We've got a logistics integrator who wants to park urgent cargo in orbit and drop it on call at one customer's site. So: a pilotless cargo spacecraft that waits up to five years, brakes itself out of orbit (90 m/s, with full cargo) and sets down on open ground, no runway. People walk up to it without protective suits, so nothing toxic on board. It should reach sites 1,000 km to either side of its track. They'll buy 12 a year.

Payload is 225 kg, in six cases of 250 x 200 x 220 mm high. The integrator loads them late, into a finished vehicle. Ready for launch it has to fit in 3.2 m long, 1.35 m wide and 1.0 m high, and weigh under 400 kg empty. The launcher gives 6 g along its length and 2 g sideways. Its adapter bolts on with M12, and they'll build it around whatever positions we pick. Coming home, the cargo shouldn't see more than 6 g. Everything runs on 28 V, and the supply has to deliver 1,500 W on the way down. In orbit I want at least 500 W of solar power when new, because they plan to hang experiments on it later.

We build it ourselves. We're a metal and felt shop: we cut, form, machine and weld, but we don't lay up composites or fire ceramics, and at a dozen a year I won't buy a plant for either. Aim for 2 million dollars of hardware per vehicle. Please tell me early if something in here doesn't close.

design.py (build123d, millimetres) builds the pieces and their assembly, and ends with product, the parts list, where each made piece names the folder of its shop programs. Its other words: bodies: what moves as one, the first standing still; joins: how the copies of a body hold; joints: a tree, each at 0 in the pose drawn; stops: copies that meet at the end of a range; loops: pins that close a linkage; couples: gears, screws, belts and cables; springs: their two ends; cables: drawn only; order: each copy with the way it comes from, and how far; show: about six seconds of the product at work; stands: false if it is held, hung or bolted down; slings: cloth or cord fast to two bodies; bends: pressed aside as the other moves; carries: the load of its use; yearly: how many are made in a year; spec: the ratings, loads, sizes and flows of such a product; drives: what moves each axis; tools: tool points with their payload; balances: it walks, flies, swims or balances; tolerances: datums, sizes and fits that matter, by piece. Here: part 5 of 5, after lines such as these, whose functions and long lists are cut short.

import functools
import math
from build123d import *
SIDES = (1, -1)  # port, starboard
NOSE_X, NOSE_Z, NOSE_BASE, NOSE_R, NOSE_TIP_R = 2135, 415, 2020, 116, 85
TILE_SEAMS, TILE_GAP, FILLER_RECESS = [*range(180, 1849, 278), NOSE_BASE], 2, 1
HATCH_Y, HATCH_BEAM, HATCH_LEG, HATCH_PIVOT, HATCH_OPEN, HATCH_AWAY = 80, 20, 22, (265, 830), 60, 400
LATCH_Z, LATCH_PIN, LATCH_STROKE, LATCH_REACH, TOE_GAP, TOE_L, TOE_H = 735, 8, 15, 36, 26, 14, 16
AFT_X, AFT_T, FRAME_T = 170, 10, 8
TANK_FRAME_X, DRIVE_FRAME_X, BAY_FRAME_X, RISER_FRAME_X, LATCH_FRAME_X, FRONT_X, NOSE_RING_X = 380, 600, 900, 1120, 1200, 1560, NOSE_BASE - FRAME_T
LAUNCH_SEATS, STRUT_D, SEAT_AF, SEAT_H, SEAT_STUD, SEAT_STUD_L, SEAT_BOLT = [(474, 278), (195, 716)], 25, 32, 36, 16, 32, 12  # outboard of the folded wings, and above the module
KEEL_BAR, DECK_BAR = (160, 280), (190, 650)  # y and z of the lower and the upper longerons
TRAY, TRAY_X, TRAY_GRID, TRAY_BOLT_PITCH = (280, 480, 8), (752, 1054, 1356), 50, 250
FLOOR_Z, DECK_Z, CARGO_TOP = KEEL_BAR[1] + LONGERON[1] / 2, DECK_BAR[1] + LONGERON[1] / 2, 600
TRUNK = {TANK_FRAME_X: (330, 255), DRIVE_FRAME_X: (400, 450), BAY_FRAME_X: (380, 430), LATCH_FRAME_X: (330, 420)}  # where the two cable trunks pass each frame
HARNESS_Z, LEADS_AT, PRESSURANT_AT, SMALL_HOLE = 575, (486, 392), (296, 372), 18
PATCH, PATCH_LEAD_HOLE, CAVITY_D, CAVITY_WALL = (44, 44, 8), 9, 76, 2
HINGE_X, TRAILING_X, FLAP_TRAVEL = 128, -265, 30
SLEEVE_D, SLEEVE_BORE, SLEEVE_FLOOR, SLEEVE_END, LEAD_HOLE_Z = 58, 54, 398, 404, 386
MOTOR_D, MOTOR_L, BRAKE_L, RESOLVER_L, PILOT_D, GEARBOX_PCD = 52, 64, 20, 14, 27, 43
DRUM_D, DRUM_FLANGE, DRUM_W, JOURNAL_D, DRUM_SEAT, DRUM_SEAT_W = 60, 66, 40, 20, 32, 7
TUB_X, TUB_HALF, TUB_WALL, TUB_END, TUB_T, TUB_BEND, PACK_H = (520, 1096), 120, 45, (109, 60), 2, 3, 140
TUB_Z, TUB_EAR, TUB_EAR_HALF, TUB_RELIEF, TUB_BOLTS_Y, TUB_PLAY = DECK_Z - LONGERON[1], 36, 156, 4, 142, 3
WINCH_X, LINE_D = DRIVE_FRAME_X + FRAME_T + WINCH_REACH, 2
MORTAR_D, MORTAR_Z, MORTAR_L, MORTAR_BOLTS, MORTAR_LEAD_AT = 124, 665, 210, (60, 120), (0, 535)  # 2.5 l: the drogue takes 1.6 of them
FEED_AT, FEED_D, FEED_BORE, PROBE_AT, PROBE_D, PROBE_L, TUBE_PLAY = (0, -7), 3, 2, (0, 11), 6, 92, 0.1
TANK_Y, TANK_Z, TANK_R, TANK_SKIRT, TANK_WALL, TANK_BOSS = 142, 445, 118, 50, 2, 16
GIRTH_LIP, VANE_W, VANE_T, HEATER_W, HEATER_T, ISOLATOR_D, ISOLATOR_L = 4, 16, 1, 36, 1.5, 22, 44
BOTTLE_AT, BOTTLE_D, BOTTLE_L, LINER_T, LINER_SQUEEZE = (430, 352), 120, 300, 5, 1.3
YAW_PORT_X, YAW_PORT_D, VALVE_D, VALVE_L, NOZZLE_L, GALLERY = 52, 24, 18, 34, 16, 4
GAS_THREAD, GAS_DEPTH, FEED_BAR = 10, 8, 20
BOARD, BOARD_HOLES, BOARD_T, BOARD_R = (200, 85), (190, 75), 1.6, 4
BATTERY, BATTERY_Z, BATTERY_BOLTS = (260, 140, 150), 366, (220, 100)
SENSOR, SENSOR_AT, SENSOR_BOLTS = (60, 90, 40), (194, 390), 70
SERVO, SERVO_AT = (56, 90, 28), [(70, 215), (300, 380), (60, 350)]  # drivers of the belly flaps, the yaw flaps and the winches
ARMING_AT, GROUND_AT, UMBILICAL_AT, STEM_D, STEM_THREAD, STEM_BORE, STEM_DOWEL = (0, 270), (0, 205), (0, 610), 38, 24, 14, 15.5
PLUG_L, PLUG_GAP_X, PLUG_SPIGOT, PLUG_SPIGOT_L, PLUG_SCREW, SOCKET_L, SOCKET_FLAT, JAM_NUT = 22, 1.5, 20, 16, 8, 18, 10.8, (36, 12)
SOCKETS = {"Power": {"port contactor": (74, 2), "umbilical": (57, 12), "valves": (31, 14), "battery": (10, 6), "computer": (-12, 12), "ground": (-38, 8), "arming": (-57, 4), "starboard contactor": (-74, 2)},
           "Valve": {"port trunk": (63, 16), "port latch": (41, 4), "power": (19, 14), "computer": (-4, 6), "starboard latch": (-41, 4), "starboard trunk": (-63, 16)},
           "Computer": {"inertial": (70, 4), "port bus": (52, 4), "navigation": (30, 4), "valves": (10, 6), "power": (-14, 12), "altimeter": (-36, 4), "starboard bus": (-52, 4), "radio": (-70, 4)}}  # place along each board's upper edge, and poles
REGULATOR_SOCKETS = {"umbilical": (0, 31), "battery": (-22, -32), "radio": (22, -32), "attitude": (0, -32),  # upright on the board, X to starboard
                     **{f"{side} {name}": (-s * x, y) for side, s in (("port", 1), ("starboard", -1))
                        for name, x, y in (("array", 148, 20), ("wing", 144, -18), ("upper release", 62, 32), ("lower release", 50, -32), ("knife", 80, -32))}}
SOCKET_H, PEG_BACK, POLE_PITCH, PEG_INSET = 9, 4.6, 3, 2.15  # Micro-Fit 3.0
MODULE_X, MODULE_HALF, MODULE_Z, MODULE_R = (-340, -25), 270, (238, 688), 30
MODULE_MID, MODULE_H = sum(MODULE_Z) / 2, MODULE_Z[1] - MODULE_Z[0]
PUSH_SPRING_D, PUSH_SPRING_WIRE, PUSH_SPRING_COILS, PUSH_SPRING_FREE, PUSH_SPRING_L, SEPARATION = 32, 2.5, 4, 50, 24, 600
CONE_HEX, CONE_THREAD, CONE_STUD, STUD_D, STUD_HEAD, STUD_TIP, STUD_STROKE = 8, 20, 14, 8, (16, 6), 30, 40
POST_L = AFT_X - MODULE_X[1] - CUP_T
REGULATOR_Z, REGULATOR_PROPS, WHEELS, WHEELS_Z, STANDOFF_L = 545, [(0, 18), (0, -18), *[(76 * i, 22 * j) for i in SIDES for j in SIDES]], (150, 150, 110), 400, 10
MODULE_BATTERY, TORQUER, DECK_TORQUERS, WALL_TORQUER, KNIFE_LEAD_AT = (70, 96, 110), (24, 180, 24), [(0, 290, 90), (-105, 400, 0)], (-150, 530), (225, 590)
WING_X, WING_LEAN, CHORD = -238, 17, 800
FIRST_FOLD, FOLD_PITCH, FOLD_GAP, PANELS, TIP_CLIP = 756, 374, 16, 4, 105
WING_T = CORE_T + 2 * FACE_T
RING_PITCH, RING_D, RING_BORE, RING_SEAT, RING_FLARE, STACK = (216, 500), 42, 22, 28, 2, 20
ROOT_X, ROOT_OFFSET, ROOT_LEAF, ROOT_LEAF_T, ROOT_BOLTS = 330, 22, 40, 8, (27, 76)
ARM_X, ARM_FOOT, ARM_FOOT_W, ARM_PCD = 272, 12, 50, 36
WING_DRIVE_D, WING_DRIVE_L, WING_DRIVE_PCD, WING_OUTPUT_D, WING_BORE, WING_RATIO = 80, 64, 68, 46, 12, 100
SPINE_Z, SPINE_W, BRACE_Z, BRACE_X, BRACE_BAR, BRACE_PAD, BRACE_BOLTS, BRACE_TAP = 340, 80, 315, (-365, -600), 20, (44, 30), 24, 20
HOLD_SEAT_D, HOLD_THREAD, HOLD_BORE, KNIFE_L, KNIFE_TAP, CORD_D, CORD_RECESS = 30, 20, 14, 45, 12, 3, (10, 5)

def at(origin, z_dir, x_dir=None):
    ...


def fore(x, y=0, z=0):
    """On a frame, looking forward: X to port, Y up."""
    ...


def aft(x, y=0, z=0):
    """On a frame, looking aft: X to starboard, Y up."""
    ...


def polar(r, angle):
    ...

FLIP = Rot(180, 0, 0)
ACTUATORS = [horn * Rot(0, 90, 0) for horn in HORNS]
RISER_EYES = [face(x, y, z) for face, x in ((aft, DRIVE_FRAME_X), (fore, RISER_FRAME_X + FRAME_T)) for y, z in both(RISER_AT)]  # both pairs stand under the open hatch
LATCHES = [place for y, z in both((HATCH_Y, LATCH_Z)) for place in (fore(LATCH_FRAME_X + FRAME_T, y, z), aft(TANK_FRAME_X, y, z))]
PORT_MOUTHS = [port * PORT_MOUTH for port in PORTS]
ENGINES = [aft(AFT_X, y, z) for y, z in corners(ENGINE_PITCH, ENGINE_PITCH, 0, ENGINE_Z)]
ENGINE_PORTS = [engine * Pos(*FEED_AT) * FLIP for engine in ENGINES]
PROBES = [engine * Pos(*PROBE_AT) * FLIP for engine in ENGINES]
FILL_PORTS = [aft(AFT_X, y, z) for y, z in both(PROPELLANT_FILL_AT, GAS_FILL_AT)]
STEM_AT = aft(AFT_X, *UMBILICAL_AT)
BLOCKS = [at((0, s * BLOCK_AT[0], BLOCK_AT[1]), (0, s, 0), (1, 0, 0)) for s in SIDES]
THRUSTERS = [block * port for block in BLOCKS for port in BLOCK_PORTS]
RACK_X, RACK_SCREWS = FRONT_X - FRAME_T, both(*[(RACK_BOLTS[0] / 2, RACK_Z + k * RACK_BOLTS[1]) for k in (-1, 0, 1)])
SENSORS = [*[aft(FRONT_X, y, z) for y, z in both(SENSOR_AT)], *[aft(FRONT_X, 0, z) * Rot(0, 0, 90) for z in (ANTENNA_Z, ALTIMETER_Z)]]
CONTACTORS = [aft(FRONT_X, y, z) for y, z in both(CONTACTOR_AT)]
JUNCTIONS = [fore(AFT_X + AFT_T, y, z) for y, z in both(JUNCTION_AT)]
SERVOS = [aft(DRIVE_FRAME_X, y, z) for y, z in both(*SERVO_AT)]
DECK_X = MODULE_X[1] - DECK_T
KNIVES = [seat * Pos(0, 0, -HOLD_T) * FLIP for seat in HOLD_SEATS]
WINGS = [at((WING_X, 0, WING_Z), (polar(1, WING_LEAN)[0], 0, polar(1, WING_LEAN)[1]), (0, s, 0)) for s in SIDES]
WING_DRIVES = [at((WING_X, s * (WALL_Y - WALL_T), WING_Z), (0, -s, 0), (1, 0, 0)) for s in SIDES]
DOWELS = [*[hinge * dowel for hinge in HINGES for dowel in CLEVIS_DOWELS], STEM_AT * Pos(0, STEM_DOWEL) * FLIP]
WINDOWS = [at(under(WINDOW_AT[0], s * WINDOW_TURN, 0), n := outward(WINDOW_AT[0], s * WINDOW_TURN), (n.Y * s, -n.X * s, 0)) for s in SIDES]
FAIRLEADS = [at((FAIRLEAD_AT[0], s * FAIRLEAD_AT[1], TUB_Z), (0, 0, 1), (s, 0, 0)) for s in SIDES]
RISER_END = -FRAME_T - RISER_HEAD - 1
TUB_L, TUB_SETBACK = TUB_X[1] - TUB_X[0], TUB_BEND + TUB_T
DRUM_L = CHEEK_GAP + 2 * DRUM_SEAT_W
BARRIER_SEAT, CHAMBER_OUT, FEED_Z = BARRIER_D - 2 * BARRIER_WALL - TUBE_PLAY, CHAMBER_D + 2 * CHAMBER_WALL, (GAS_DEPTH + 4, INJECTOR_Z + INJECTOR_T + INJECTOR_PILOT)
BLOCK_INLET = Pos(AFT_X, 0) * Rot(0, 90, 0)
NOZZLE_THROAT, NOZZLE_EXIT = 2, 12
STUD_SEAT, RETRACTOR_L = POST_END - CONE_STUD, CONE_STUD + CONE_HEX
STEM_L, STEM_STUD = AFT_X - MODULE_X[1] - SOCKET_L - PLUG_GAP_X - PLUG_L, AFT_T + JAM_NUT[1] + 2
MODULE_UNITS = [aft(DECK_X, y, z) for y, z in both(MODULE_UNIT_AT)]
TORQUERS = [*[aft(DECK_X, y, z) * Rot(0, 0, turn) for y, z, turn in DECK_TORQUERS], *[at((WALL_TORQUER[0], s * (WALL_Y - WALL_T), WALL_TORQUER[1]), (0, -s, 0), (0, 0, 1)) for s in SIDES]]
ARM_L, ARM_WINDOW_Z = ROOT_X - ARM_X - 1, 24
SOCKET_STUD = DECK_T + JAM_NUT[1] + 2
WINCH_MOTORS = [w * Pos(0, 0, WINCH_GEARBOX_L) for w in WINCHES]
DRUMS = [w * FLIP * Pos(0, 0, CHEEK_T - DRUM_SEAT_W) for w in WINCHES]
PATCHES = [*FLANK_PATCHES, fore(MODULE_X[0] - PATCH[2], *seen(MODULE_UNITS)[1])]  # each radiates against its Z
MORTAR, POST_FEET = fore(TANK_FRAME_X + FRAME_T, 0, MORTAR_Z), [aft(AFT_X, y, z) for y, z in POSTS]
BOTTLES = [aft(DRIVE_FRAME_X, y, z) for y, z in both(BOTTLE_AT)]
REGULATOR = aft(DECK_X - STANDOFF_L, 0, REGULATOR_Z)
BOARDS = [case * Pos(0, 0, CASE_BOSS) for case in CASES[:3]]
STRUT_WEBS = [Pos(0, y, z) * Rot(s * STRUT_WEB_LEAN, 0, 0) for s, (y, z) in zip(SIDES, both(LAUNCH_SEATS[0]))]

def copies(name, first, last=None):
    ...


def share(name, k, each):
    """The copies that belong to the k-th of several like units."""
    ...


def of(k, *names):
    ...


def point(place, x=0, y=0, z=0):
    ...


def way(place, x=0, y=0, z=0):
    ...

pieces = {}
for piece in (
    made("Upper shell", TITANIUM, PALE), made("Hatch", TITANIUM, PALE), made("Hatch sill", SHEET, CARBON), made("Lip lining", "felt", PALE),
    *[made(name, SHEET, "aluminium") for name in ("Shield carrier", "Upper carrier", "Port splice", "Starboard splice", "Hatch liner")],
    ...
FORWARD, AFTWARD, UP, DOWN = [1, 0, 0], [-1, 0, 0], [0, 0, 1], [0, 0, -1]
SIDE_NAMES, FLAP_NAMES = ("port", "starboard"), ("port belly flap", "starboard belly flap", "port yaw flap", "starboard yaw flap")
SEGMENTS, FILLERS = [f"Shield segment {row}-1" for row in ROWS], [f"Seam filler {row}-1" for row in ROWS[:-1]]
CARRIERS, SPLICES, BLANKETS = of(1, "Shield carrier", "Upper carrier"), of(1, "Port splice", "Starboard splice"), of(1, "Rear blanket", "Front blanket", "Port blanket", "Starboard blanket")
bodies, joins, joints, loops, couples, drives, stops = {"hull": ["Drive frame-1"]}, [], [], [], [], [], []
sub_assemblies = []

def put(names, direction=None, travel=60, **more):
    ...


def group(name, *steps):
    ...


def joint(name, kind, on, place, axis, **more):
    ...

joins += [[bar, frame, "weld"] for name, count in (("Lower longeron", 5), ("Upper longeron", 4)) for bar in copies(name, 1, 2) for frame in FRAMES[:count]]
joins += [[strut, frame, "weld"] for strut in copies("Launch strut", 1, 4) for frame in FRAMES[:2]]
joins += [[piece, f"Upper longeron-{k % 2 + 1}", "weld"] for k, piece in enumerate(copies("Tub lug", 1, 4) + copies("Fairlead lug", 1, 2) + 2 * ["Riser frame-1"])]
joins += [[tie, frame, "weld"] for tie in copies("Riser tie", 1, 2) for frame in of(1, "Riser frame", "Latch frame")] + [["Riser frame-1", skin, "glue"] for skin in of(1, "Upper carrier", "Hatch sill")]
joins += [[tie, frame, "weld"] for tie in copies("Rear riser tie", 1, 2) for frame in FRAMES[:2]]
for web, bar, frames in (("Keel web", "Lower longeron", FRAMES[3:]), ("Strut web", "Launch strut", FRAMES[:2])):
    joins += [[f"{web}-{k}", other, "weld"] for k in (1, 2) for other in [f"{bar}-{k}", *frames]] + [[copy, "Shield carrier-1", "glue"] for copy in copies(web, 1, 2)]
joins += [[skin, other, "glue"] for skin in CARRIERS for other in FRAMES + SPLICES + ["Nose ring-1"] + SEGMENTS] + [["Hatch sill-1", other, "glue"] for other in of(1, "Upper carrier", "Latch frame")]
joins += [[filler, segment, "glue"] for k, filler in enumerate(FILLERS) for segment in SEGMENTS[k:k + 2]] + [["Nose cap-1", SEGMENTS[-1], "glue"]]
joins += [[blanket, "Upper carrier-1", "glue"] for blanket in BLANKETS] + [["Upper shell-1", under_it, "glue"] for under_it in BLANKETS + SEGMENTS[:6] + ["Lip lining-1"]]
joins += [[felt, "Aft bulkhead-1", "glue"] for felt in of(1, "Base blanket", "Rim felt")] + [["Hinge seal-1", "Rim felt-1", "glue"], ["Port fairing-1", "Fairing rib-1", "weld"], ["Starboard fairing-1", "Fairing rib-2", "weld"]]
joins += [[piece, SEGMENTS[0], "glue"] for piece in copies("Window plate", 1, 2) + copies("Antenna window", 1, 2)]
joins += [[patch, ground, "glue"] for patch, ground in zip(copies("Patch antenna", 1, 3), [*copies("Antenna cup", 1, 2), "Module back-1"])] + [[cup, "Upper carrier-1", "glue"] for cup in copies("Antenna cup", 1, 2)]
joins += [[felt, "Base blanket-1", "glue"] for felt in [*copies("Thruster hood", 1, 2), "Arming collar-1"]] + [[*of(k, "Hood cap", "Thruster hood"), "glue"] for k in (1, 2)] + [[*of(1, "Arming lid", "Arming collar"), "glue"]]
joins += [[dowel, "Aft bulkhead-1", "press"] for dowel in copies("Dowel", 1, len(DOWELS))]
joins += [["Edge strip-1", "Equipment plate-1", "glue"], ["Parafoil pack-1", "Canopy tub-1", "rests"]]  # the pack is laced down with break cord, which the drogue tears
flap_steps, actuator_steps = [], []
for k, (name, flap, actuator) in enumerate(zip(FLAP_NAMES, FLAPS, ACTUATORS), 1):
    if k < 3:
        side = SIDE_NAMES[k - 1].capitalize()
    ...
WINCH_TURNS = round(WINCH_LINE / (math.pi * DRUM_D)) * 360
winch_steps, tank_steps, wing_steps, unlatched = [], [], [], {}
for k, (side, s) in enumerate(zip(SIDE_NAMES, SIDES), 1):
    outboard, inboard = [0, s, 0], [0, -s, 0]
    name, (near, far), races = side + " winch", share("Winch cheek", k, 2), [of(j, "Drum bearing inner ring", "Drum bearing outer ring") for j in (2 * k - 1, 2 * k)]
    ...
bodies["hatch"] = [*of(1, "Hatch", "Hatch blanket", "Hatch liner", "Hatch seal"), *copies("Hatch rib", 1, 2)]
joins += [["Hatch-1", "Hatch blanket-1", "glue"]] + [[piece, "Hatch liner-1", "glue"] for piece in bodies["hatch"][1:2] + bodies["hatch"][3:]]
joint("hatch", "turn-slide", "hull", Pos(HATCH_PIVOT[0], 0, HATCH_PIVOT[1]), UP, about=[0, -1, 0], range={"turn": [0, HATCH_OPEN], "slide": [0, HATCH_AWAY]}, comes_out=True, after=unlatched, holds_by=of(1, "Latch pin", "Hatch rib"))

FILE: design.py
bodies["module"] = [*of(1, "Module deck", "Module back", "Lower module cover", "Upper module cover", "Attitude unit", "Module battery", "Module radio", "Regulator board", "Umbilical socket"), "Patch antenna-3", "Umbilical nut-2", *copies("Unit screw", 21, 28), *copies("Board screw", 13, 22),
                    *[c for name, count in (("Module wall", 2), ("Deck screw", 6), ("Back screw", 6), ("Cover screw", 8), ("Board spacer", 10), ("Separation cup", 4), ("Release nut", 4),
                                            ("Torque rod", 4), ("Rod screw", 8), ("Wing drive case", 2), ("Wing drive stator", 2), ("Wing drive encoder", 2), ("Wing drive screw", 8), ("Wing stop", 4), ("Back grommet", 2),
                                            ("Hold-down frame", 2), ("Frame screw", 8), ("Hold-down brace", 1), ("Brace screw", 8), ("Hold-down seat", 8), ("Thermal knife", 8)) for c in copies(name, 1, count)]]
PUSH_SPRINGS = copies("Push-off spring", 1, 2) + copies("Upper push-off spring", 1, 2)
joins += [[spring, seat, "glue"] for spring, seat in zip(PUSH_SPRINGS + copies("Push-off spring", 3, 4), copies("Separation cone", 1, 4) + copies("Spring bracket", 1, 2))]  # epoxy keeps the end coil on its seat
released, springs = {}, []
for k, (name, post) in enumerate(zip([f"{side} {level} stud" for level in ("lower", "upper") for side in SIDE_NAMES], POST_FEET), 1):
    bodies[name], released[name] = of(k, "Release bolt"), STUD_STROKE
    joint(name, "slide", "hull", post * Pos(0, 0, POST_L), (0, 0, -1), range=[0, STUD_STROKE], holds_by=of(k, "Release nut", "Release bolt"))
    springs.append({"copy": f"Retractor spring-{k}", "from": [name, point(post, z=STUD_SEAT)], "to": ["hull", point(post, z=STUD_SEAT + RETRACTOR_L)]})
    stops.append({"joint": name, "at": STUD_STROKE, "between": of(k, "Release bolt", "Separation post")})
joint("module", "slide", "hull", Pos(MODULE_X[1], 0, MODULE_MID), (-1, 0, 0), range=[0, SEPARATION], comes_out=True, after=released, holds_by=of(1, "Release nut", "Release bolt"))
joints.insert(0, joints.pop())

avionics = group("avionics", *[step for k, name in enumerate(("Power", "Valve", "Computer"), 1) for step in (
    put([f"Avionics tray-{k}"], FORWARD if k > 1 else None, 30), put([f"{name} board-1"], FORWARD, 30), put(share("Board screw", k, 4), FORWARD, 30))], put(["Avionics lid-1"], FORWARD, 30))
rack = group("equipment", put(["Equipment plate-1"]), put(["Battery-1"], FORWARD), put(copies("Battery screw", 1, 4), AFTWARD), put(avionics, FORWARD, 180), put(copies("Case screw", 1, 4), FORWARD, 180),
             put(["Edge strip-1"], UP))
engines = []
for k in range(1, len(ENGINES) + 1):
    mount, barrier, tube, injector, heater, bed, chamber, valve = of(k, "Engine mount", "Heat barrier", "Feed tube", "Injector", "Bed heater", "Catalyst bed", "Thrust chamber", "Engine valve")
    joins += [[link, end, "braze"] for link in (barrier, tube) for end in (mount, injector)] + [[heater, injector, "weld"], [chamber, injector, "weld"], [f"Heat shield-{k}", mount, "weld"]]
    head = group(f"engine head {k}", put([mount]), put([barrier], AFTWARD), put([injector], AFTWARD), put([tube], AFTWARD))
    engines += [put(group(f"engine {k}", put(head), put([heater], FORWARD, 100), put([bed], AFTWARD), put([chamber], AFTWARD), put(of(k, "Heat shield"), AFTWARD, 180), put([valve], FORWARD)), AFTWARD, 120)]
clusters, hoods = [], []
for k, side in enumerate(SIDE_NAMES, 1):
    (yaw_valve, *valves), nozzles = ([put(of(j, name), way(THRUSTERS[j - 1], z=1), 50) for j in range(4 * k - 3, 4 * k + 1)] for name in ("Thruster valve", "Thruster nozzle"))
    clusters.append(group(side + " thrusters", put([f"Thruster block-{k}"]), put([f"Line union-{k}"], FORWARD), *valves))
    hoods += [put(of(k, "Thruster hood"), AFTWARD, 180), yaw_valve, *nozzles, put(of(k, "Hood cap"), AFTWARD, 40)]
base = group("base", put(["Aft bulkhead-1"]), put(["Rim felt-1"], FORWARD), put(["Base blanket-1"], AFTWARD), put(copies("Dowel", 1, len(DOWELS)), AFTWARD),
             put(copies("Clevis", 1, 8), AFTWARD), put(copies("Clevis screw", 1, 16), FORWARD), put(copies("Lead grommet", 1, 2), FORWARD), put(copies("Vent", 1, 2) + copies("Fill valve", 1, 4), AFTWARD),
             *engines, put(copies("Engine screw", 1, 16), AFTWARD, 180), *[put(cluster, AFTWARD) for cluster in clusters], put(copies("Block screw", 1, 4), FORWARD), *hoods,
             put(copies("Junction box", 1, 2), FORWARD), put(copies("Box screw", 5, 8), AFTWARD), put(of(1, "Arming plug", "Ground socket", "Umbilical stem"), AFTWARD), put(["Umbilical nut-1"], FORWARD),
             put(["Umbilical plug-1"], AFTWARD), put(["Plug screw-1"], UP), put(["Arming collar-1"], AFTWARD))
module = group("module", put(["Module deck-1"]), put([*copies("Separation cup", 1, 4), "Umbilical socket-1"], FORWARD),
               put([*copies("Release nut", 1, 4), "Umbilical nut-2"], AFTWARD, 70),
               put([*of(1, "Attitude unit", "Module battery", "Module radio"), *copies("Torque rod", 1, 2), *copies("Board spacer", 1, 10)], AFTWARD), put(copies("Unit screw", 21, 28) + copies("Rod screw", 1, 4), FORWARD),
               put(["Regulator board-1"], AFTWARD, 320), put(copies("Board screw", 13, 22), AFTWARD, 320),
               *[put(group(side + " module wall", put([f"Module wall-{k}"]), put(share("Wing stop", k, 2), [0, s, 0]), put(of(k, *[f"Wing drive {p}" for p in ("case", "stator", "encoder", "rotor", "output")]), [0, -s, 0]),
                           put([f"Torque rod-{k + 2}"], [0, -s, 0]), put(share("Wing drive screw", k, 4) + share("Rod screw", k + 2, 2), [0, s, 0])), [0, s, 0], 120)
                 for k, (side, s) in enumerate(zip(SIDE_NAMES, SIDES), 1)],
               put(copies("Deck screw", 1, 6), FORWARD), put(["Lower module cover-1"], DOWN, 80), put(["Upper module cover-1"], UP, 80),
               put(copies("Cover screw", 1, 8)[::2], [0, 1, 0]), put(copies("Cover screw", 1, 8)[1::2], [0, -1, 0]))
# With the module's back still off, the cups are set to their posts, the release nuts tightened on them, and the studs drawn up from behind
mating = [put(module, AFTWARD, 320), put(group("module back", put(["Module back-1"]), put(["Patch antenna-3", *copies("Back grommet", 1, 2)], AFTWARD)), AFTWARD), put(copies("Back screw", 1, 6), AFTWARD)]
for k, (side, s) in enumerate(zip(SIDE_NAMES, SIDES), 1):
    mating += [put(group(side + " hold-downs", put(of(k, "Hold-down frame")), put(share("Hold-down seat", k, 4), [0, s, 0]), put(share("Thermal knife", k, 4), [0, -s, 0])), [0, s, 0], 120),
               put(share("Frame screw", k, 4), [0, s, 0])]
mating += [put(["Hold-down brace-1"], AFTWARD, 320), *[put(share("Brace screw", k, 4), [0, s, 0]) for k, s in enumerate(SIDES, 1)]]
hatch = group("hatch", put(["Hatch liner-1"]), put(bodies["hatch"][3:], DOWN, 200), put(["Hatch blanket-1"], UP, 200), put(["Hatch-1"], UP, 200))
roof = group("roof", put(["Upper carrier-1"]), put(["Hatch sill-1"], DOWN, 550), *[put(of(k, name), way(PATCHES[k - 1], z=-1)) for k in (1, 2) for name in ("Antenna cup", "Patch antenna")])
fairings = [put(group(f"{side} fairing", put([f"{side.capitalize()} fairing-1"]), put([f"Fairing rib-{k}"], [0, -s, 0], 200)), [0, s, 0], 200) for k, (side, s) in enumerate(zip(SIDE_NAMES, SIDES), 1)]
order = [
    put(["Drive frame-1"]), put(copies("Lower longeron", 1, 2), FORWARD, 460), put(copies("Upper longeron", 1, 2), FORWARD, 460),
    put(["Tank frame-1"], AFTWARD, 230), put(["Bay frame-1"], FORWARD, 700), put(["Riser frame-1"], FORWARD, 120), put(["Latch frame-1"], FORWARD, 400), put(copies("Riser tie", 1, 2), FORWARD, 120),
    put(["Front bulkhead-1"], FORWARD), put(copies("Launch strut", 1, 4), AFTWARD, 450), put(copies("Tub lug", 1, 4) + copies("Fairlead lug", 1, 2), DOWN),
    put(copies("Rear riser tie", 1, 2), AFTWARD, 250), put(copies("Keel web", 1, 2), DOWN, 120), *[put(of(k, "Strut web"), way(web, z=-1)) for k, web in enumerate(STRUT_WEBS, 1)],
    put(copies("Trunk grommet", 1, 8) + copies("Line grommet", 1, 3), FORWARD, 30), put(copies("Fairlead", 1, 2), UP), put(copies("Fairlead nut", 1, 2), DOWN),
    put(copies("Riser eye", 1, 2), path=[[-30, 0, 0], [0, 0, 200]]), put(copies("Riser nut", 1, 2), FORWARD), put(copies("Riser eye", 3, 4), path=[[35, 0, 0], [0, 0, 200]]), put(copies("Riser nut", 3, 4), AFTWARD),
    put(copies("Spring bracket", 1, 2), UP, 120), put(copies("Bracket screw", 1, 4), FORWARD), put(copies("Push-off spring", 3, 4), UP, 120),
    put(copies("Clevis", 9, 12), AFTWARD, 100), put(copies("Clevis screw", 17, 24), FORWARD),
    put(copies("Servo driver", 1, 6), AFTWARD, 100), put(copies("Unit screw", 9, 20), FORWARD),
    put(copies("Bottle liner", 1, 2), AFTWARD), put(copies("Gas bottle", 1, 2), AFTWARD, 460), put(copies("Bottle nut", 1, 2), FORWARD), *actuator_steps,
    put(copies("Flap tie", 1, 8), AFTWARD, 450), put(copies("Tie screw", 1, 8), FORWARD), *winch_steps, *tank_steps,
    put(["Drogue mortar-1"], UP, 260), put(copies("Mortar screw", 1, 4), AFTWARD),
    put(of(1, "Inertial unit", "Radio", "Navigation receiver", "Altimeter") + copies("Drive contactor", 1, 2), AFTWARD), put(copies("Unit screw", 1, 8) + copies("Box screw", 1, 4), FORWARD),
    put(copies("Cargo tray", 1, 3), path=[[0, 0, 20], [0, -900, 0]]), put(copies("Tray screw", 1, 12), UP),
    put(base, AFTWARD, 150), put(copies("Separation post", 1, 4) + copies("Launch seat", 1, 4), AFTWARD, 220), put(copies("Tie screw", 9, 16), AFTWARD),
    *[put(copies(name, 1, 4), AFTWARD, 120) for name in ("Release bolt", "Retractor spring", "Separation cone")], put(PUSH_SPRINGS, AFTWARD, 120),
    put(copies("Boot", 1, 4), AFTWARD, 130), put(copies("Boot ring", 1, 4), AFTWARD), put(copies("Boot screw", 1, 16), AFTWARD),
    *[put(of(k, "Pin puller", "Latch pin"), way(latch, z=1), 100) for k, latch in enumerate(LATCHES, 1)],
    *[put([strap], [0, s, 0], 500) for strap, s in zip(SPLICES, SIDES)], put(["Shield carrier-1"], DOWN, 400), put(["Nose ring-1"], UP, 200), put(roof, UP, 550),
    *[put([piece], FORWARD, NOSE_X - x) for k, x in enumerate(TILE_SEAMS[:-1]) for piece in [SEGMENTS[k], *FILLERS[k:k + 1]]], put(["Nose cap-1"], FORWARD),
    put(copies("Nose screw", 1, 4), path=[[-1000, 0, 0], [0, 0, 600]]),
    *[put([blanket], UP, 400) for blanket in BLANKETS], put(group("shell", put(["Upper shell-1"]), put(["Lip lining-1"], DOWN, 400)), UP, 500), put(["Hinge seal-1"], DOWN, 100),
    put(rack, path=[[0, 0, 10], [-680, 0, 0], [0, 0, 600]]), put(copies("Plate screw", 1, 6), path=[[-550, 0, 0], [0, 0, 600]]),
    put(group("canopy tub", put(["Canopy tub-1"]), put(["Parafoil pack-1"], UP, 100)), UP, 280), put(copies("Tub screw", 1, 4), UP, 250),
    put(hatch, UP, 180, aside={f"Latch pin-{k}": way(latch, z=LATCH_STROKE) for k, latch in enumerate(LATCHES, 1)}),
    *[put(of(k, name), way(WINDOWS[k - 1], z=1), 100) for k in (1, 2) for name in ("Window plate", "Antenna window")],
    put(copies("Fairing spacer", 1, 6), AFTWARD), *fairings, put(copies("Fairing screw", 1, 6), AFTWARD, 200), *flap_steps, *mating, *wing_steps, put(["Arming lid-1"], path=[[-10, 0, 0], [0, 0, 60]]),
]

# Rails. Battery bus 28 V (7 cells, 24 to 29.4 V): the battery gives 120 A, and all loads at their peak take 97 A; the power board's share lies behind a fuse of 20 A.
#   In orbit a charger for each wing takes 3 A at most from its 10 A array and holds 29.4 V; behind their diodes the module's battery fills to 95% and the body's to 90%.
#   Main switches, in body and module: a plug in the ground socket, the launcher's lanyard among them, holds both off. That socket also charges the battery, reaches the computer and works the latches.
#   Drive bus 28 V 2 x 50 A: battery, a fused contactor each side (coil on the power board), the drive trunk with its CAN pair, three servo drivers of 30 A in a chain.
#   Armed bus 28 V 6.2 A: power board, through the arming plug, a fuse of 10 A and a switch that needs both separation and command, to the valve board. There each side has a fuse of 2 A for its thrusters
#     and one of 3 A for its engine and isolation valves. The first opening of the mated loop is latched, and cuts that pole off: soot on the bare plug can't undo it.
#   Recovery bus 28 V 4.4 A: from the arming plug through a fuse of 7 A and a switch of its own, which needs separation and stays open until the entry is over. Each contactor's coil has a fuse of 1 A.
#   Heater bus 28 V 9.7 A: behind a fuse of 15 A, live in orbit too; each side has a fuse of 6.3 A for its bed heaters and one of 1 A for its tank heater.
#   Logic 5 V 0.5 A and sensors 28 V 1 A: power board to computer board. The valve board's logic has a pole and a fuse of its own.
#   Release bus 28 V 8 A, in the module: through one switch that needs the arming plug (it feeds the wing steppers too) and one that needs the flight computer's permit.
# Flap motors (4 x 300 W, 21 A at the peak) and winch motors (2 x 350 W, 25 A), each with brake and resolver or encoder: a servo driver each, by one hybrid cable. Tank pressure: the winch drivers' analogue inputs.
# Wing steppers and encoders, release nuts (4 x 2 A), attitude unit and module radio: regulator board, a cable each. Thermal knives (8 x 0.2 A): a cable to each side's four. Torque rods: attitude unit, a cable each.
# The umbilical carries the charge on two poles, the mated loop, the arming plug's state, the permit, the main switch's line, and a CAN link of its own to the flight computer.
# Thruster valves (8 x 0.3 A), engine valves (4 x 0.7 A), isolation valves (2 x 0.3 A, and 2 x 0.2 A on the bottles), bed heaters (4 x 2.1 A, off in the burn), tank heaters (2 x 0.55 A) and mortar (0.4 A):
#   valve board, by the valve trunks and junction boxes. Pin pullers (4 x 1 A): valve board, three wires to each.
# Inertial unit, navigation receiver, altimeter and radio: computer board, a cable each. Both flank antennas: a coaxial cable each to the radio, which feeds the receiver. Module radio: its own antenna.
# Stop: pulling the arming plug drops both contactors, the armed, recovery and release buses and the wing drives; brakes close and valves shut without current.
# The cables of a trunk are laced together and tied at each grommet; the ties are not drawn
cables = []


def cable(d, *route, finish="black rubber"):
    """A route is points, places whose Z is the cable's heading, and the names of the bodies that carry what follows."""
    body, marks = "hull", []
    for mark in route:
        if isinstance(mark, str):
            body = mark
        else:
            marks.append((body, mark.position, Vector(way(mark, z=1))) if isinstance(mark, Location) else (body, Vector(mark), None))
    through = []
    for k, (body, here, heading) in enumerate(marks):
        heading = heading or (here - marks[max(k - 1, 0)][1]).normalized() + (marks[k + 1][1] - here).normalized()
        through.append([body, [round(v, 1) for v in here], [round(v, 3) for v in heading.normalized()]])
    cables.append({"d": d, "finish": finish, "through": through})


def socket(board, name):
    """The mouth of a socket in the avionics stack, heading up."""
    return BOARDS[list(SOCKETS).index(board)] * Pos(SOCKETS[board][name][0], BOARD[1] / 2, BOARD_T + SOCKET_H / 2) * Rot(-90, 0, 0)


def aftward(board, name):
    """From a socket up and over the equipment plate."""
    return socket(board, name), aft(RACK_X, SOCKETS[board][name][0], HARNESS_Z + 9 * (list(SOCKETS).index(board) - 1))


def trunk(s, lane, last):
    """Aft along a side of the cargo bay as far as the frame last, in one of three lanes, or half-way between two of them."""
    dy, dz = polar(11.5 if lane % 1 else 8, 120 * lane)
    holes = {x: aft(x + FRAME_T / 2, s * (y + dy), z + dz) for x, (y, z) in TRUNK.items()}
    past_bottle = (500, s * (343 + dy), 355 + dz)
    return [(1340, s * (300 + dy), 470 + dz), holes[LATCH_FRAME_X], holes[BAY_FRAME_X], holes[DRIVE_FRAME_X], *([past_bottle, holes[TANK_FRAME_X]] if last == TANK_FRAME_X else [])]


def top(unit, size, x=0, y=0):
    """A terminal on a unit's lid, or the socket in its middle, heading out."""
    return unit * Pos(x, y, size[2] + 10 * (x == y == 0))


def regulator(name):
    return REGULATOR * Pos(*REGULATOR_SOCKETS[name], BOARD_T + SOCKET_H)


def beyond(place, z, x=0, y=0):
    return (place * Pos(x, y, z)).position


BATTERY_TOP = fore(FRONT_X + BATTERY[2] + 14, 0, BATTERY_Z)
cable(6, BATTERY_TOP * Pos(0, 9), (1757, 0, 424), (1682, 0, 555), (1617, 0, 595), socket("Power", "battery") * FLIP, finish="red rubber")
for first, second in ((("Power", "valves"), ("Valve", "power")), (("Power", "computer"), ("Computer", "power")), (("Computer", "valves"), ("Valve", "computer"))):
    cable(3, socket(*first), (beyond(socket(*first), 22) + beyond(socket(*second), 22)) / 2, socket(*second) * FLIP)
cable(4, *aftward("Computer", "navigation"), (1485, 15, 600), top(SENSORS[2], SENSOR) * FLIP)
cable(4, *aftward("Computer", "altimeter"), (1517, -40, 520), (1526, -60, 330), (1512, -58, 272), (1485, -25, 255), top(SENSORS[3], SENSOR) * FLIP)
cable(8, *aftward("Power", "umbilical"), (1460, 170, 575), *trunk(1, 2, TANK_FRAME_X), (270, 275, 310), (236, 255, 440), (228, 195, 530), (240, 115, 585), (238, 25, 605), STEM_AT * Pos(0, 0, -STEM_STUD), STEM_AT * Pos(0, 0, STEM_L - PLUG_SPIGOT_L))
cable(4, *aftward("Power", "arming"), (1460, -170, 575), *trunk(-1, 2, TANK_FRAME_X), (290, -270, 300), (240, -150, 320), (225, -30, 280), aft(AFT_X + AFT_T + 6, *ARMING_AT), finish="red rubber")
cable(6, *aftward("Power", "ground"), (1460, -155, 570), *trunk(-1, 2.5, TANK_FRAME_X), (305, -280, 290), (262, -210, 318), (245, -125, 312), (235, -40, 235), aft(AFT_X + AFT_T + 6, *GROUND_AT))
cable(3, top(SENSORS[1], SENSOR, 20, 30), (1485, -160, 500), (1485, -90, 605), top(SENSORS[2], SENSOR, 0, 30) * FLIP, finish="brown rubber")

# The two tanks work as one: a cross-feed joins them behind the isolation valves, and a balance line joins their gas sides
cable(9.5, PORT_MOUTHS[0] * Pos(0, 0, ISOLATOR_L), PORT_MOUTHS[2] * Pos(0, 0, ISOLATOR_L) * FLIP, finish="stainless steel")
GAS_TEES = [Pos(beyond(mouth, 12)) * Pos(0, 0, 9) for mouth in PORT_MOUTHS[1::2]]
cable(6.35, GAS_TEES[0], *[beyond(tee, 36, 0, -s * 40) for tee, s in zip(GAS_TEES, SIDES)], GAS_TEES[1] * FLIP, finish="stainless steel")

cable(3, top(JUNCTIONS[1], SENSOR, 20, 36), (243, -290, 415), (212, -230, 520), (250, -120, 590), (320, -25, 560), fore(TANK_FRAME_X - 6, *MORTAR_LEAD_AT), fore(TANK_FRAME_X + 30, *MORTAR_LEAD_AT),
      Pos(beyond(MORTAR, MORTAR_D / 2, 0, -MORTAR_L / 2)), finish="red rubber")
cable(8, at(beyond(MORTAR, MORTAR_D - 30, 0, MORTAR_L / 2), (1, 0, 1)), (TUB_X[0], 0, 790), at((TUB_X[0] + 44, 0, TUB_Z + TUB_T + PACK_H), (1, 0, -0.5)), finish="white fabric")  # the drogue's bridle
cable(3, "module", top(MODULE_UNITS[1], SENSOR, 0, 30), PATCHES[2] * Pos(0, 0, PATCH[2] + 10) * FLIP, finish="brown rubber")
cable(6, "module", aft(MODULE_X[1] - SOCKET_STUD, *UMBILICAL_AT), (-82, 0, 594), regulator("umbilical") * FLIP)
ATTITUDE = aft(DECK_X, 0, WHEELS_Z)
cable(5, "module", regulator("attitude"), (-110, 0, 522), (-165, 0, 500), top(ATTITUDE, WHEELS, 0, 55) * FLIP)
cable(3, "module", top(ATTITUDE, WHEELS, 0, -55), (-160, 0, 318), (-110, 0, 292), top(TORQUERS[0], TORQUER) * FLIP)
cable(3, "module", top(ATTITUDE, WHEELS, 58, 0), (-160, -80, 400), (-125, -95, 400), top(TORQUERS[1], TORQUER) * FLIP)

for k, (side, s) in enumerate(zip(SIDE_NAMES, SIDES)):
    contactor, junction, (belly, yaw, winch) = CONTACTORS[k], JUNCTIONS[k], SERVOS[k::2]
    cable(10, BATTERY_TOP * Pos(s * 7, -4), (1764, s * 50, 404), (1712, s * 100, 515), (1622, s * 110, 572), aft(RACK_X, s * 112, HARNESS_Z), (1480, s * 150, 560), top(contactor, SENSOR) * FLIP, finish="red rubber")
    cable(3, *aftward("Power", side + " contactor"), (1495, s * 130, 540), top(contactor, SENSOR, s * 20, 20) * FLIP)
    cable(4, *aftward("Computer", side + " bus"), (1490, s * 140, 575), top(contactor, SENSOR, 0, 34) * FLIP)
    cable(10, top(contactor, SENSOR, 0, -30), *trunk(s, 0, DRIVE_FRAME_X), (535, s * 355, 425), top(yaw, SERVO, 0, 30) * FLIP, finish="orange rubber")
    cable(8, top(yaw, SERVO, 0, -30), (535, s * 250, 325), (535, s * 110, 310), top(winch, SERVO, -s * 14, -30) * FLIP, finish="orange rubber")
    cable(8, top(winch, SERVO, s * 14, -30), (532, s * 55, 283), top(belly, SERVO, 0, 30) * FLIP, finish="orange rubber")
    for driver, j, out, via in ((belly, k, -s, (522, s * 105, 208)), (yaw, k + 2, -s, (520, s * 345, 415))):
        inlet = ACTUATORS[j] * Pos(0, 0, LEAD_HOLE_Z) * Rot(out * 90, 0, 0)
        cable(7, top(driver, SERVO), via, FLAP_NAMES[j] + " actuator", inlet * Pos(0, 0, -SLEEVE_D / 2 - 8), inlet * Pos(0, 0, -19), finish="orange rubber")
    cable(7, top(winch, SERVO), (535, s * 85, 380), (575, s * 160, 410), (630, s * 215, 455), Pos(beyond(WINCH_MOTORS[k], MOTOR_L / 2)) * Pos(0, 0, -MOTOR_D / 2), finish="orange rubber")
    cable(3, PORT_MOUTHS[2 * k + 1] * Pos(0, 0, 30), (548, s * 62, 420), top(winch, SERVO, 0, 34) * FLIP)
    cable(4, *aftward("Computer", ("inertial", "radio")[k]), (1500, s * 100, 530), (1478, s * 165, 420), top(SENSORS[k], SENSOR) * FLIP)
    feed = (top(SENSORS[1], SENSOR, 0, 30), (1475, -130, 520), (1465, 0, 590), (1455, 140, 585)) if s > 0 else (top(SENSORS[1], SENSOR, -20, 30),)
    cable(3, *feed, *trunk(s, 0.5, TANK_FRAME_X), (300, s * 352, 300), (268, s * 372, 375), (272, s * 450, 398), PATCHES[k] * Pos(0, 0, PATCH[2] + 10) * FLIP, finish="brown rubber")
    cable(3, *aftward("Valve", side + " latch"), (1420, s * 75, 620), (1280, s * 80, 675), Pos(beyond(LATCHES[2 * k], 42, 0, -14)), finish="red rubber")
    cable(3, *aftward("Valve", side + " latch"), (1460, s * 160, 590), *trunk(s, 1.5, TANK_FRAME_X), (310, s * 295, 300), (275, s * 265, 430), (290, s * 225, 560), (325, s * 125, 640),
          Pos(beyond(LATCHES[2 * k + 1], 42, 0, -14)), finish="red rubber")
    cable(8, *aftward("Valve", side + " trunk"), (1460, s * 185, 585), *trunk(s, 1, TANK_FRAME_X), (300, s * 328, 300), top(junction, SENSOR) * FLIP)
    (upper, lower), probes, isolator = ENGINE_PORTS[2 * k:2 * k + 2], PROBES[2 * k:2 * k + 2], PORT_MOUTHS[2 * k]
    outboard_of = lambda valve, z: at(beyond(valve, z) + Vector(0, s * 12, 0), (0, -s, 0))
    over, under_it = (lambda z, side=side: at(beyond(isolator, z) + Vector(0, 0, side * ISOLATOR_D / 2), (0, 0, -side)) for side in SIDES)
    high, low = [(243, s * 290, 415), (212, s * 230, 490)], [(243, s * 270, 335), (222, s * 160, 335)]
    cable(3, top(junction, SENSOR, -s * 20, 36), *high, (200, s * 140, 505), outboard_of(upper, 25))
    cable(3, top(junction, SENSOR, -s * 20, -30), *low, outboard_of(lower, 25))
    cable(3, top(junction, SENSOR, -s * 20, 28), *high, (222, s * 110, 540), probes[0] * Pos(0, 0, 30) * FLIP)
    cable(3, top(junction, SENSOR, -s * 20, -22), *low, (220, s * 100, 378), probes[1] * Pos(0, 0, 30) * FLIP)
    cable(3, top(junction, SENSOR, -s * 20, 20), *high, (198, s * 145, 487), over(12))
    cable(3, top(junction, SENSOR, -s * 10, 36), (290, s * 310, 420), at((TANK_FRAME_X - TANK_SKIRT + 10, s * (TANK_Y + TANK_R + TANK_WALL + HEATER_T), TANK_Z), (0, -s, 0)))
    cable(3, top(junction, SENSOR, s * 20, 0), (245, s * 395, 385), at(beyond(BOTTLES[k], BOTTLE_L + 33) + Vector(0, 0, 20), DOWN))
    for j, valve in enumerate(THRUSTERS[4 * k:4 * k + 4]):
        dy, dz = polar(3.5, 90 * j)
        body = beyond(valve, VALVE_L / 2)
        round_the_nose = [(45, s * 498, 390), (22, s * 526, 390), at(beyond(valve, 8) - Vector(VALVE_D / 2, 0, 0), FORWARD)]
        approach = round_the_nose if j == 0 else [(90, s * (490 + dy), body.Z), at(body - Vector(0, s * VALVE_D / 2, 0), (0, s, 0))]
        cable(2.5, top(junction, SENSOR, s * 20, 20 + 5 * j), (238, s * 400, 410 + dz), (212, s * 470, 396 + dz), aft(AFT_X + AFT_T / 2, s * (LEADS_AT[0] + dy), LEADS_AT[1] + dz), *approach)

    # Propellant and gas lines, steering lines and risers
    cable(4, over(ISOLATOR_L - 8) * FLIP, (205, s * 102, 480), outboard_of(upper, 46), finish="stainless steel")
    cable(4, under_it(ISOLATOR_L - 8) * FLIP, (210, s * 108, 385), outboard_of(lower, 46), finish="stainless steel")
    cable(4, FILL_PORTS[k] * Pos(0, 0, -AFT_T - 2) * FLIP, (212, s * 270, 302), (205, s * 200, 350), (196, s * 130, 400), under_it(12), finish="stainless steel")
    cable(4, FILL_PORTS[k + 2] * Pos(0, 0, -AFT_T - 2) * FLIP, (220, s * 405, 288), at(beyond(BOTTLES[k], BOTTLE_L + 33) - Vector(0, 0, 20), UP), finish="stainless steel")
    cable(6.35, BOTTLES[k] * Pos(0, 0, BOTTLE_L + 50), (220, s * 478, 360), BLOCKS[k] * BLOCK_INLET * Pos(0, 0, 18) * FLIP, finish="stainless steel")
    cable(6.35, at(beyond(BOTTLES[k], BOTTLE_L + 33) - Vector(0, s * 20, 0), (0, -s, 0)), (300, s * 325, 362), fore(TANK_FRAME_X - 10, s * PRESSURANT_AT[0], PRESSURANT_AT[1]),
          fore(TANK_FRAME_X + 20, s * PRESSURANT_AT[0], PRESSURANT_AT[1]), (490, s * 255, 375), (553, s * 150, 385), Pos(beyond(PORT_MOUTHS[2 * k + 1], 18)) * Pos(0, 0, -9), finish="stainless steel")
    eye, bag = Pos(FAIRLEADS[k].position), lambda x, z: at((x, s * (TUB_HALF - TUB_SETBACK), z), (0, -s, 0))
    cable(LINE_D, Pos(beyond(DRUMS[k], DRUM_L / 2, -(DRUM_D + LINE_D) / 2)), eye * Pos(0, 0, -14), eye * Pos(0, 0, 8), (700, s * 134, 690), bag(740, 705), finish="white fabric")
    cable(8, RISER_EYES[k] * Pos(0, 0, RISER_END) * FLIP, (665, s * 143, 700), (760, s * 138, 738), bag(840, 740), finish="white fabric")
    cable(8, RISER_EYES[k + 2] * Pos(0, 0, RISER_END) * FLIP, (1055, s * 143, 700), (965, s * 138, 738), bag(885, 740), finish="white fabric")

    # In the module, and out along the wing: each jumper twists along its fold's axis
    drive, wing = WING_DRIVES[k], WINGS[k]
    cable(4, "module", regulator(side + " wing"), (-130, s * 160, 525), (-215, s * 205, 490), at(beyond(drive, 44) + Vector(0, 0, 33), DOWN))
    unit, lead = ((MODULE_BATTERY, [(-100, 50, 510), (-175, 110, 490), (-185, 160, 458)]), (SENSOR, [(-100, -70, 505), (-112, -140, 470)]))[k]
    cable(4, "module", regulator(("battery", "radio")[k]), *lead, top(MODULE_UNITS[k], unit) * FLIP)
    for name, (y, z), via in (("upper", DECK_BAR, [(-90, s * 120, 625)]), ("lower", KEEL_BAR, [(-100, s * 105, 480), (-100, s * 112, 320)])):
        cable(3, "module", regulator(f"{side} {name} release"), *via, at((DECK_X - 38, s * (y - 19), z), (0, s, 0)), finish="red rubber")
    front_high, front_low, rear_high, rear_low = (knife * Pos(0, 0, KNIFE_L - 10) for knife in KNIVES[4 * k:4 * k + 4])
    port = lambda knife, up, x=0: at(knife.position + Vector(x, 0, up * HOLD_SEAT_D / 2), (0, 0, up))
    along_foot = [(-372, s * 248, 590), (-354, s * 264, 540), (-352, s * 265, 500), (-352, s * 265, 420)]
    cable(3, "module", regulator(side + " knife"), (-120, s * 95, 530), (-260, s * 180, 580), aft(MODULE_X[0], s * KNIFE_LEAD_AT[0], KNIFE_LEAD_AT[1]), port(front_high, -1) * FLIP, finish="red rubber")
    cable(3, "module", port(front_high, -1, 4), *along_foot, (-402, s * 266, 335), (-394, s * 266, 270), (-388, s * 258, 195), port(front_low, 1) * FLIP, finish="red rubber")
    cable(3, "module", port(front_high, -1, -4), *along_foot, (-400, s * 266, 368), (-560, s * 266, 368), (-598, s * 266, 420), (-603, s * 260, 570), port(rear_high, -1) * FLIP, finish="red rubber")
    cable(3, "module", port(rear_high, -1, -4), (-614, s * 252, 580), (-616, s * 264, 530), (-616, s * 264, 440), (-618, s * 250, 375), (-618, s * 230, BRACE_Z), (-612, s * 255, 230), port(rear_low, 1) * FLIP, finish="red rubber")
    cable(3, "module", top(ATTITUDE, WHEELS, -s * 55, 45), (-190, s * 100, 490), (-160, s * 185, 535), top(TORQUERS[k + 2], TORQUER) * FLIP)
    span, lie = Rot(0, 90, 0), WING_T / 2 + 2.5
    cable(4, "module", regulator(side + " array"), (-160, s * 130, 545), (WING_X + 20, s * 135, 420), drive * Pos(0, 0, WING_DRIVE_L + 5) * FLIP, side + " wing", wing * Pos(ARM_X + 12) * span,
          beyond(wing, 12, ARM_X + ARM_WINDOW_Z + 4), beyond(wing, 42, ROOT_X - 8), side + " yoke", wing * Pos(ROOT_X + 60, 0, lie) * span, wing * Pos(FIRST_FOLD - 50, 0, lie) * span,
          wing * Pos(FIRST_FOLD, 40, STACK / 2) * Rot(-90, 0, 0), side + " panel 1", wing * Pos(FIRST_FOLD, 90, STACK / 2) * Rot(-90, 0, 0), wing * Pos(FIRST_FOLD + 22, 120, lie) * span)
    for j in range(1, PANELS):
        x, axis = FIRST_FOLD + j * FOLD_PITCH, STACK / 2 * (-1) ** j
        cable(2.5, f"{side} panel {j}", wing * Pos(x - 16, -70, lie - 1) * Rot(-90, 45, 0), beyond(wing, lie - 2, x - 1, -48), wing * Pos(x, -20, axis) * Rot(-90, 0, 0),
              f"{side} panel {j + 1}", wing * Pos(x, 20, axis) * Rot(-90, 0, 0), beyond(wing, lie - 2, x + 1, 48), wing * Pos(x + 16, 70, lie - 1) * Rot(-90, 45, 0))

product = {
    "name": "Cargo reentry vehicle",
    "yearly": 12,
    "pieces": pieces,
    "bodies": bodies,
    "joins": joins,
    "joints": joints,
    "stops": stops,
    "loops": loops,
    "couples": couples,
    "springs": springs,
    "drives": drives,
    "slings": [[f"Boot-{k}", "hull", name + " actuator"] for k, name in enumerate(FLAP_NAMES, 1)],
    "bends": [["Hatch seal-1", "Hatch sill-1"]],
    "cables": cables,
    "tolerances": {"together": [["Aft bulkhead", "Clevis"]]},  # each hinge clevis is lined up and bolted on, and its dowel holes are then reamed through the bulkhead
    "tools": [{"on": "Cargo tray-2", "at": [TRAY_X[1], 0, (FLOOR_Z + CARGO_TOP) / 2], "payload_kg": 225}],
    "carries": [{"on": copies("Cargo tray", 1, 3), "newtons": 11000}],  # the cargo at 5 g, as the parafoil opens
    "balances": True,
    "stands": False,
    "order": sub_assemblies + order,
    "show": [
        {"move": {"port wing": 40, "starboard wing": 40}, "seconds": 1},  # the wings follow the sun
        {"move": released, "seconds": 0.2},
        {"move": {"module": SEPARATION}, "seconds": 1},
        {"move": dict.fromkeys(FLAP_NAMES, FLAP_TRAVEL), "seconds": 0.8},  # entry: trim, then bank to either side
        {"move": dict(zip(FLAP_NAMES, (FLAP_TRAVEL, 5, FLAP_TRAVEL, 0))), "seconds": 0.7},
        {"move": dict(zip(FLAP_NAMES, (5, FLAP_TRAVEL, 0, FLAP_TRAVEL))), "seconds": 0.7},
        {"move": unlatched, "seconds": 0.5},
        {"move": {"hatch.turn": HATCH_OPEN / 2}, "seconds": 0.4},
        {"move": {"hatch.turn": HATCH_OPEN, "hatch.slide": HATCH_AWAY}, "seconds": 0.5},
        {"move": {"port winch": WINCH_TURNS / 2, "starboard winch": WINCH_TURNS / 2}, "seconds": 1},  # the flare
    ],
    "spec": {"grams": 300000, "volts": 28, "watts": 1500,
             "loads": [{"in": f"Tank dome-{k}", "bar": FEED_BAR} for k in (1, 3)], "hot": dict.fromkeys(copies("Bed heater", 1, 4), 350) | dict.fromkeys(copies("Tank heater", 1, 2), 40), "mates": [["Launch seat-1", f"M{SEAT_BOLT}"]],
             "flows": [{"of": "nitrogen", "bar": FEED_BAR, "in": point(BLOCKS[0] * BLOCK_INLET, z=10), "out": point(THRUSTERS[0], z=VALVE_L + NOZZLE_L - 2), "bore": NOZZLE_THROAT},
                       {"of": "ADN", "bar": FEED_BAR, "in": point(ENGINE_PORTS[0], z=45), "out": point(ENGINES[0], *FEED_AT, FEED_Z[1] + 1), "bore": FEED_BORE}]},
}
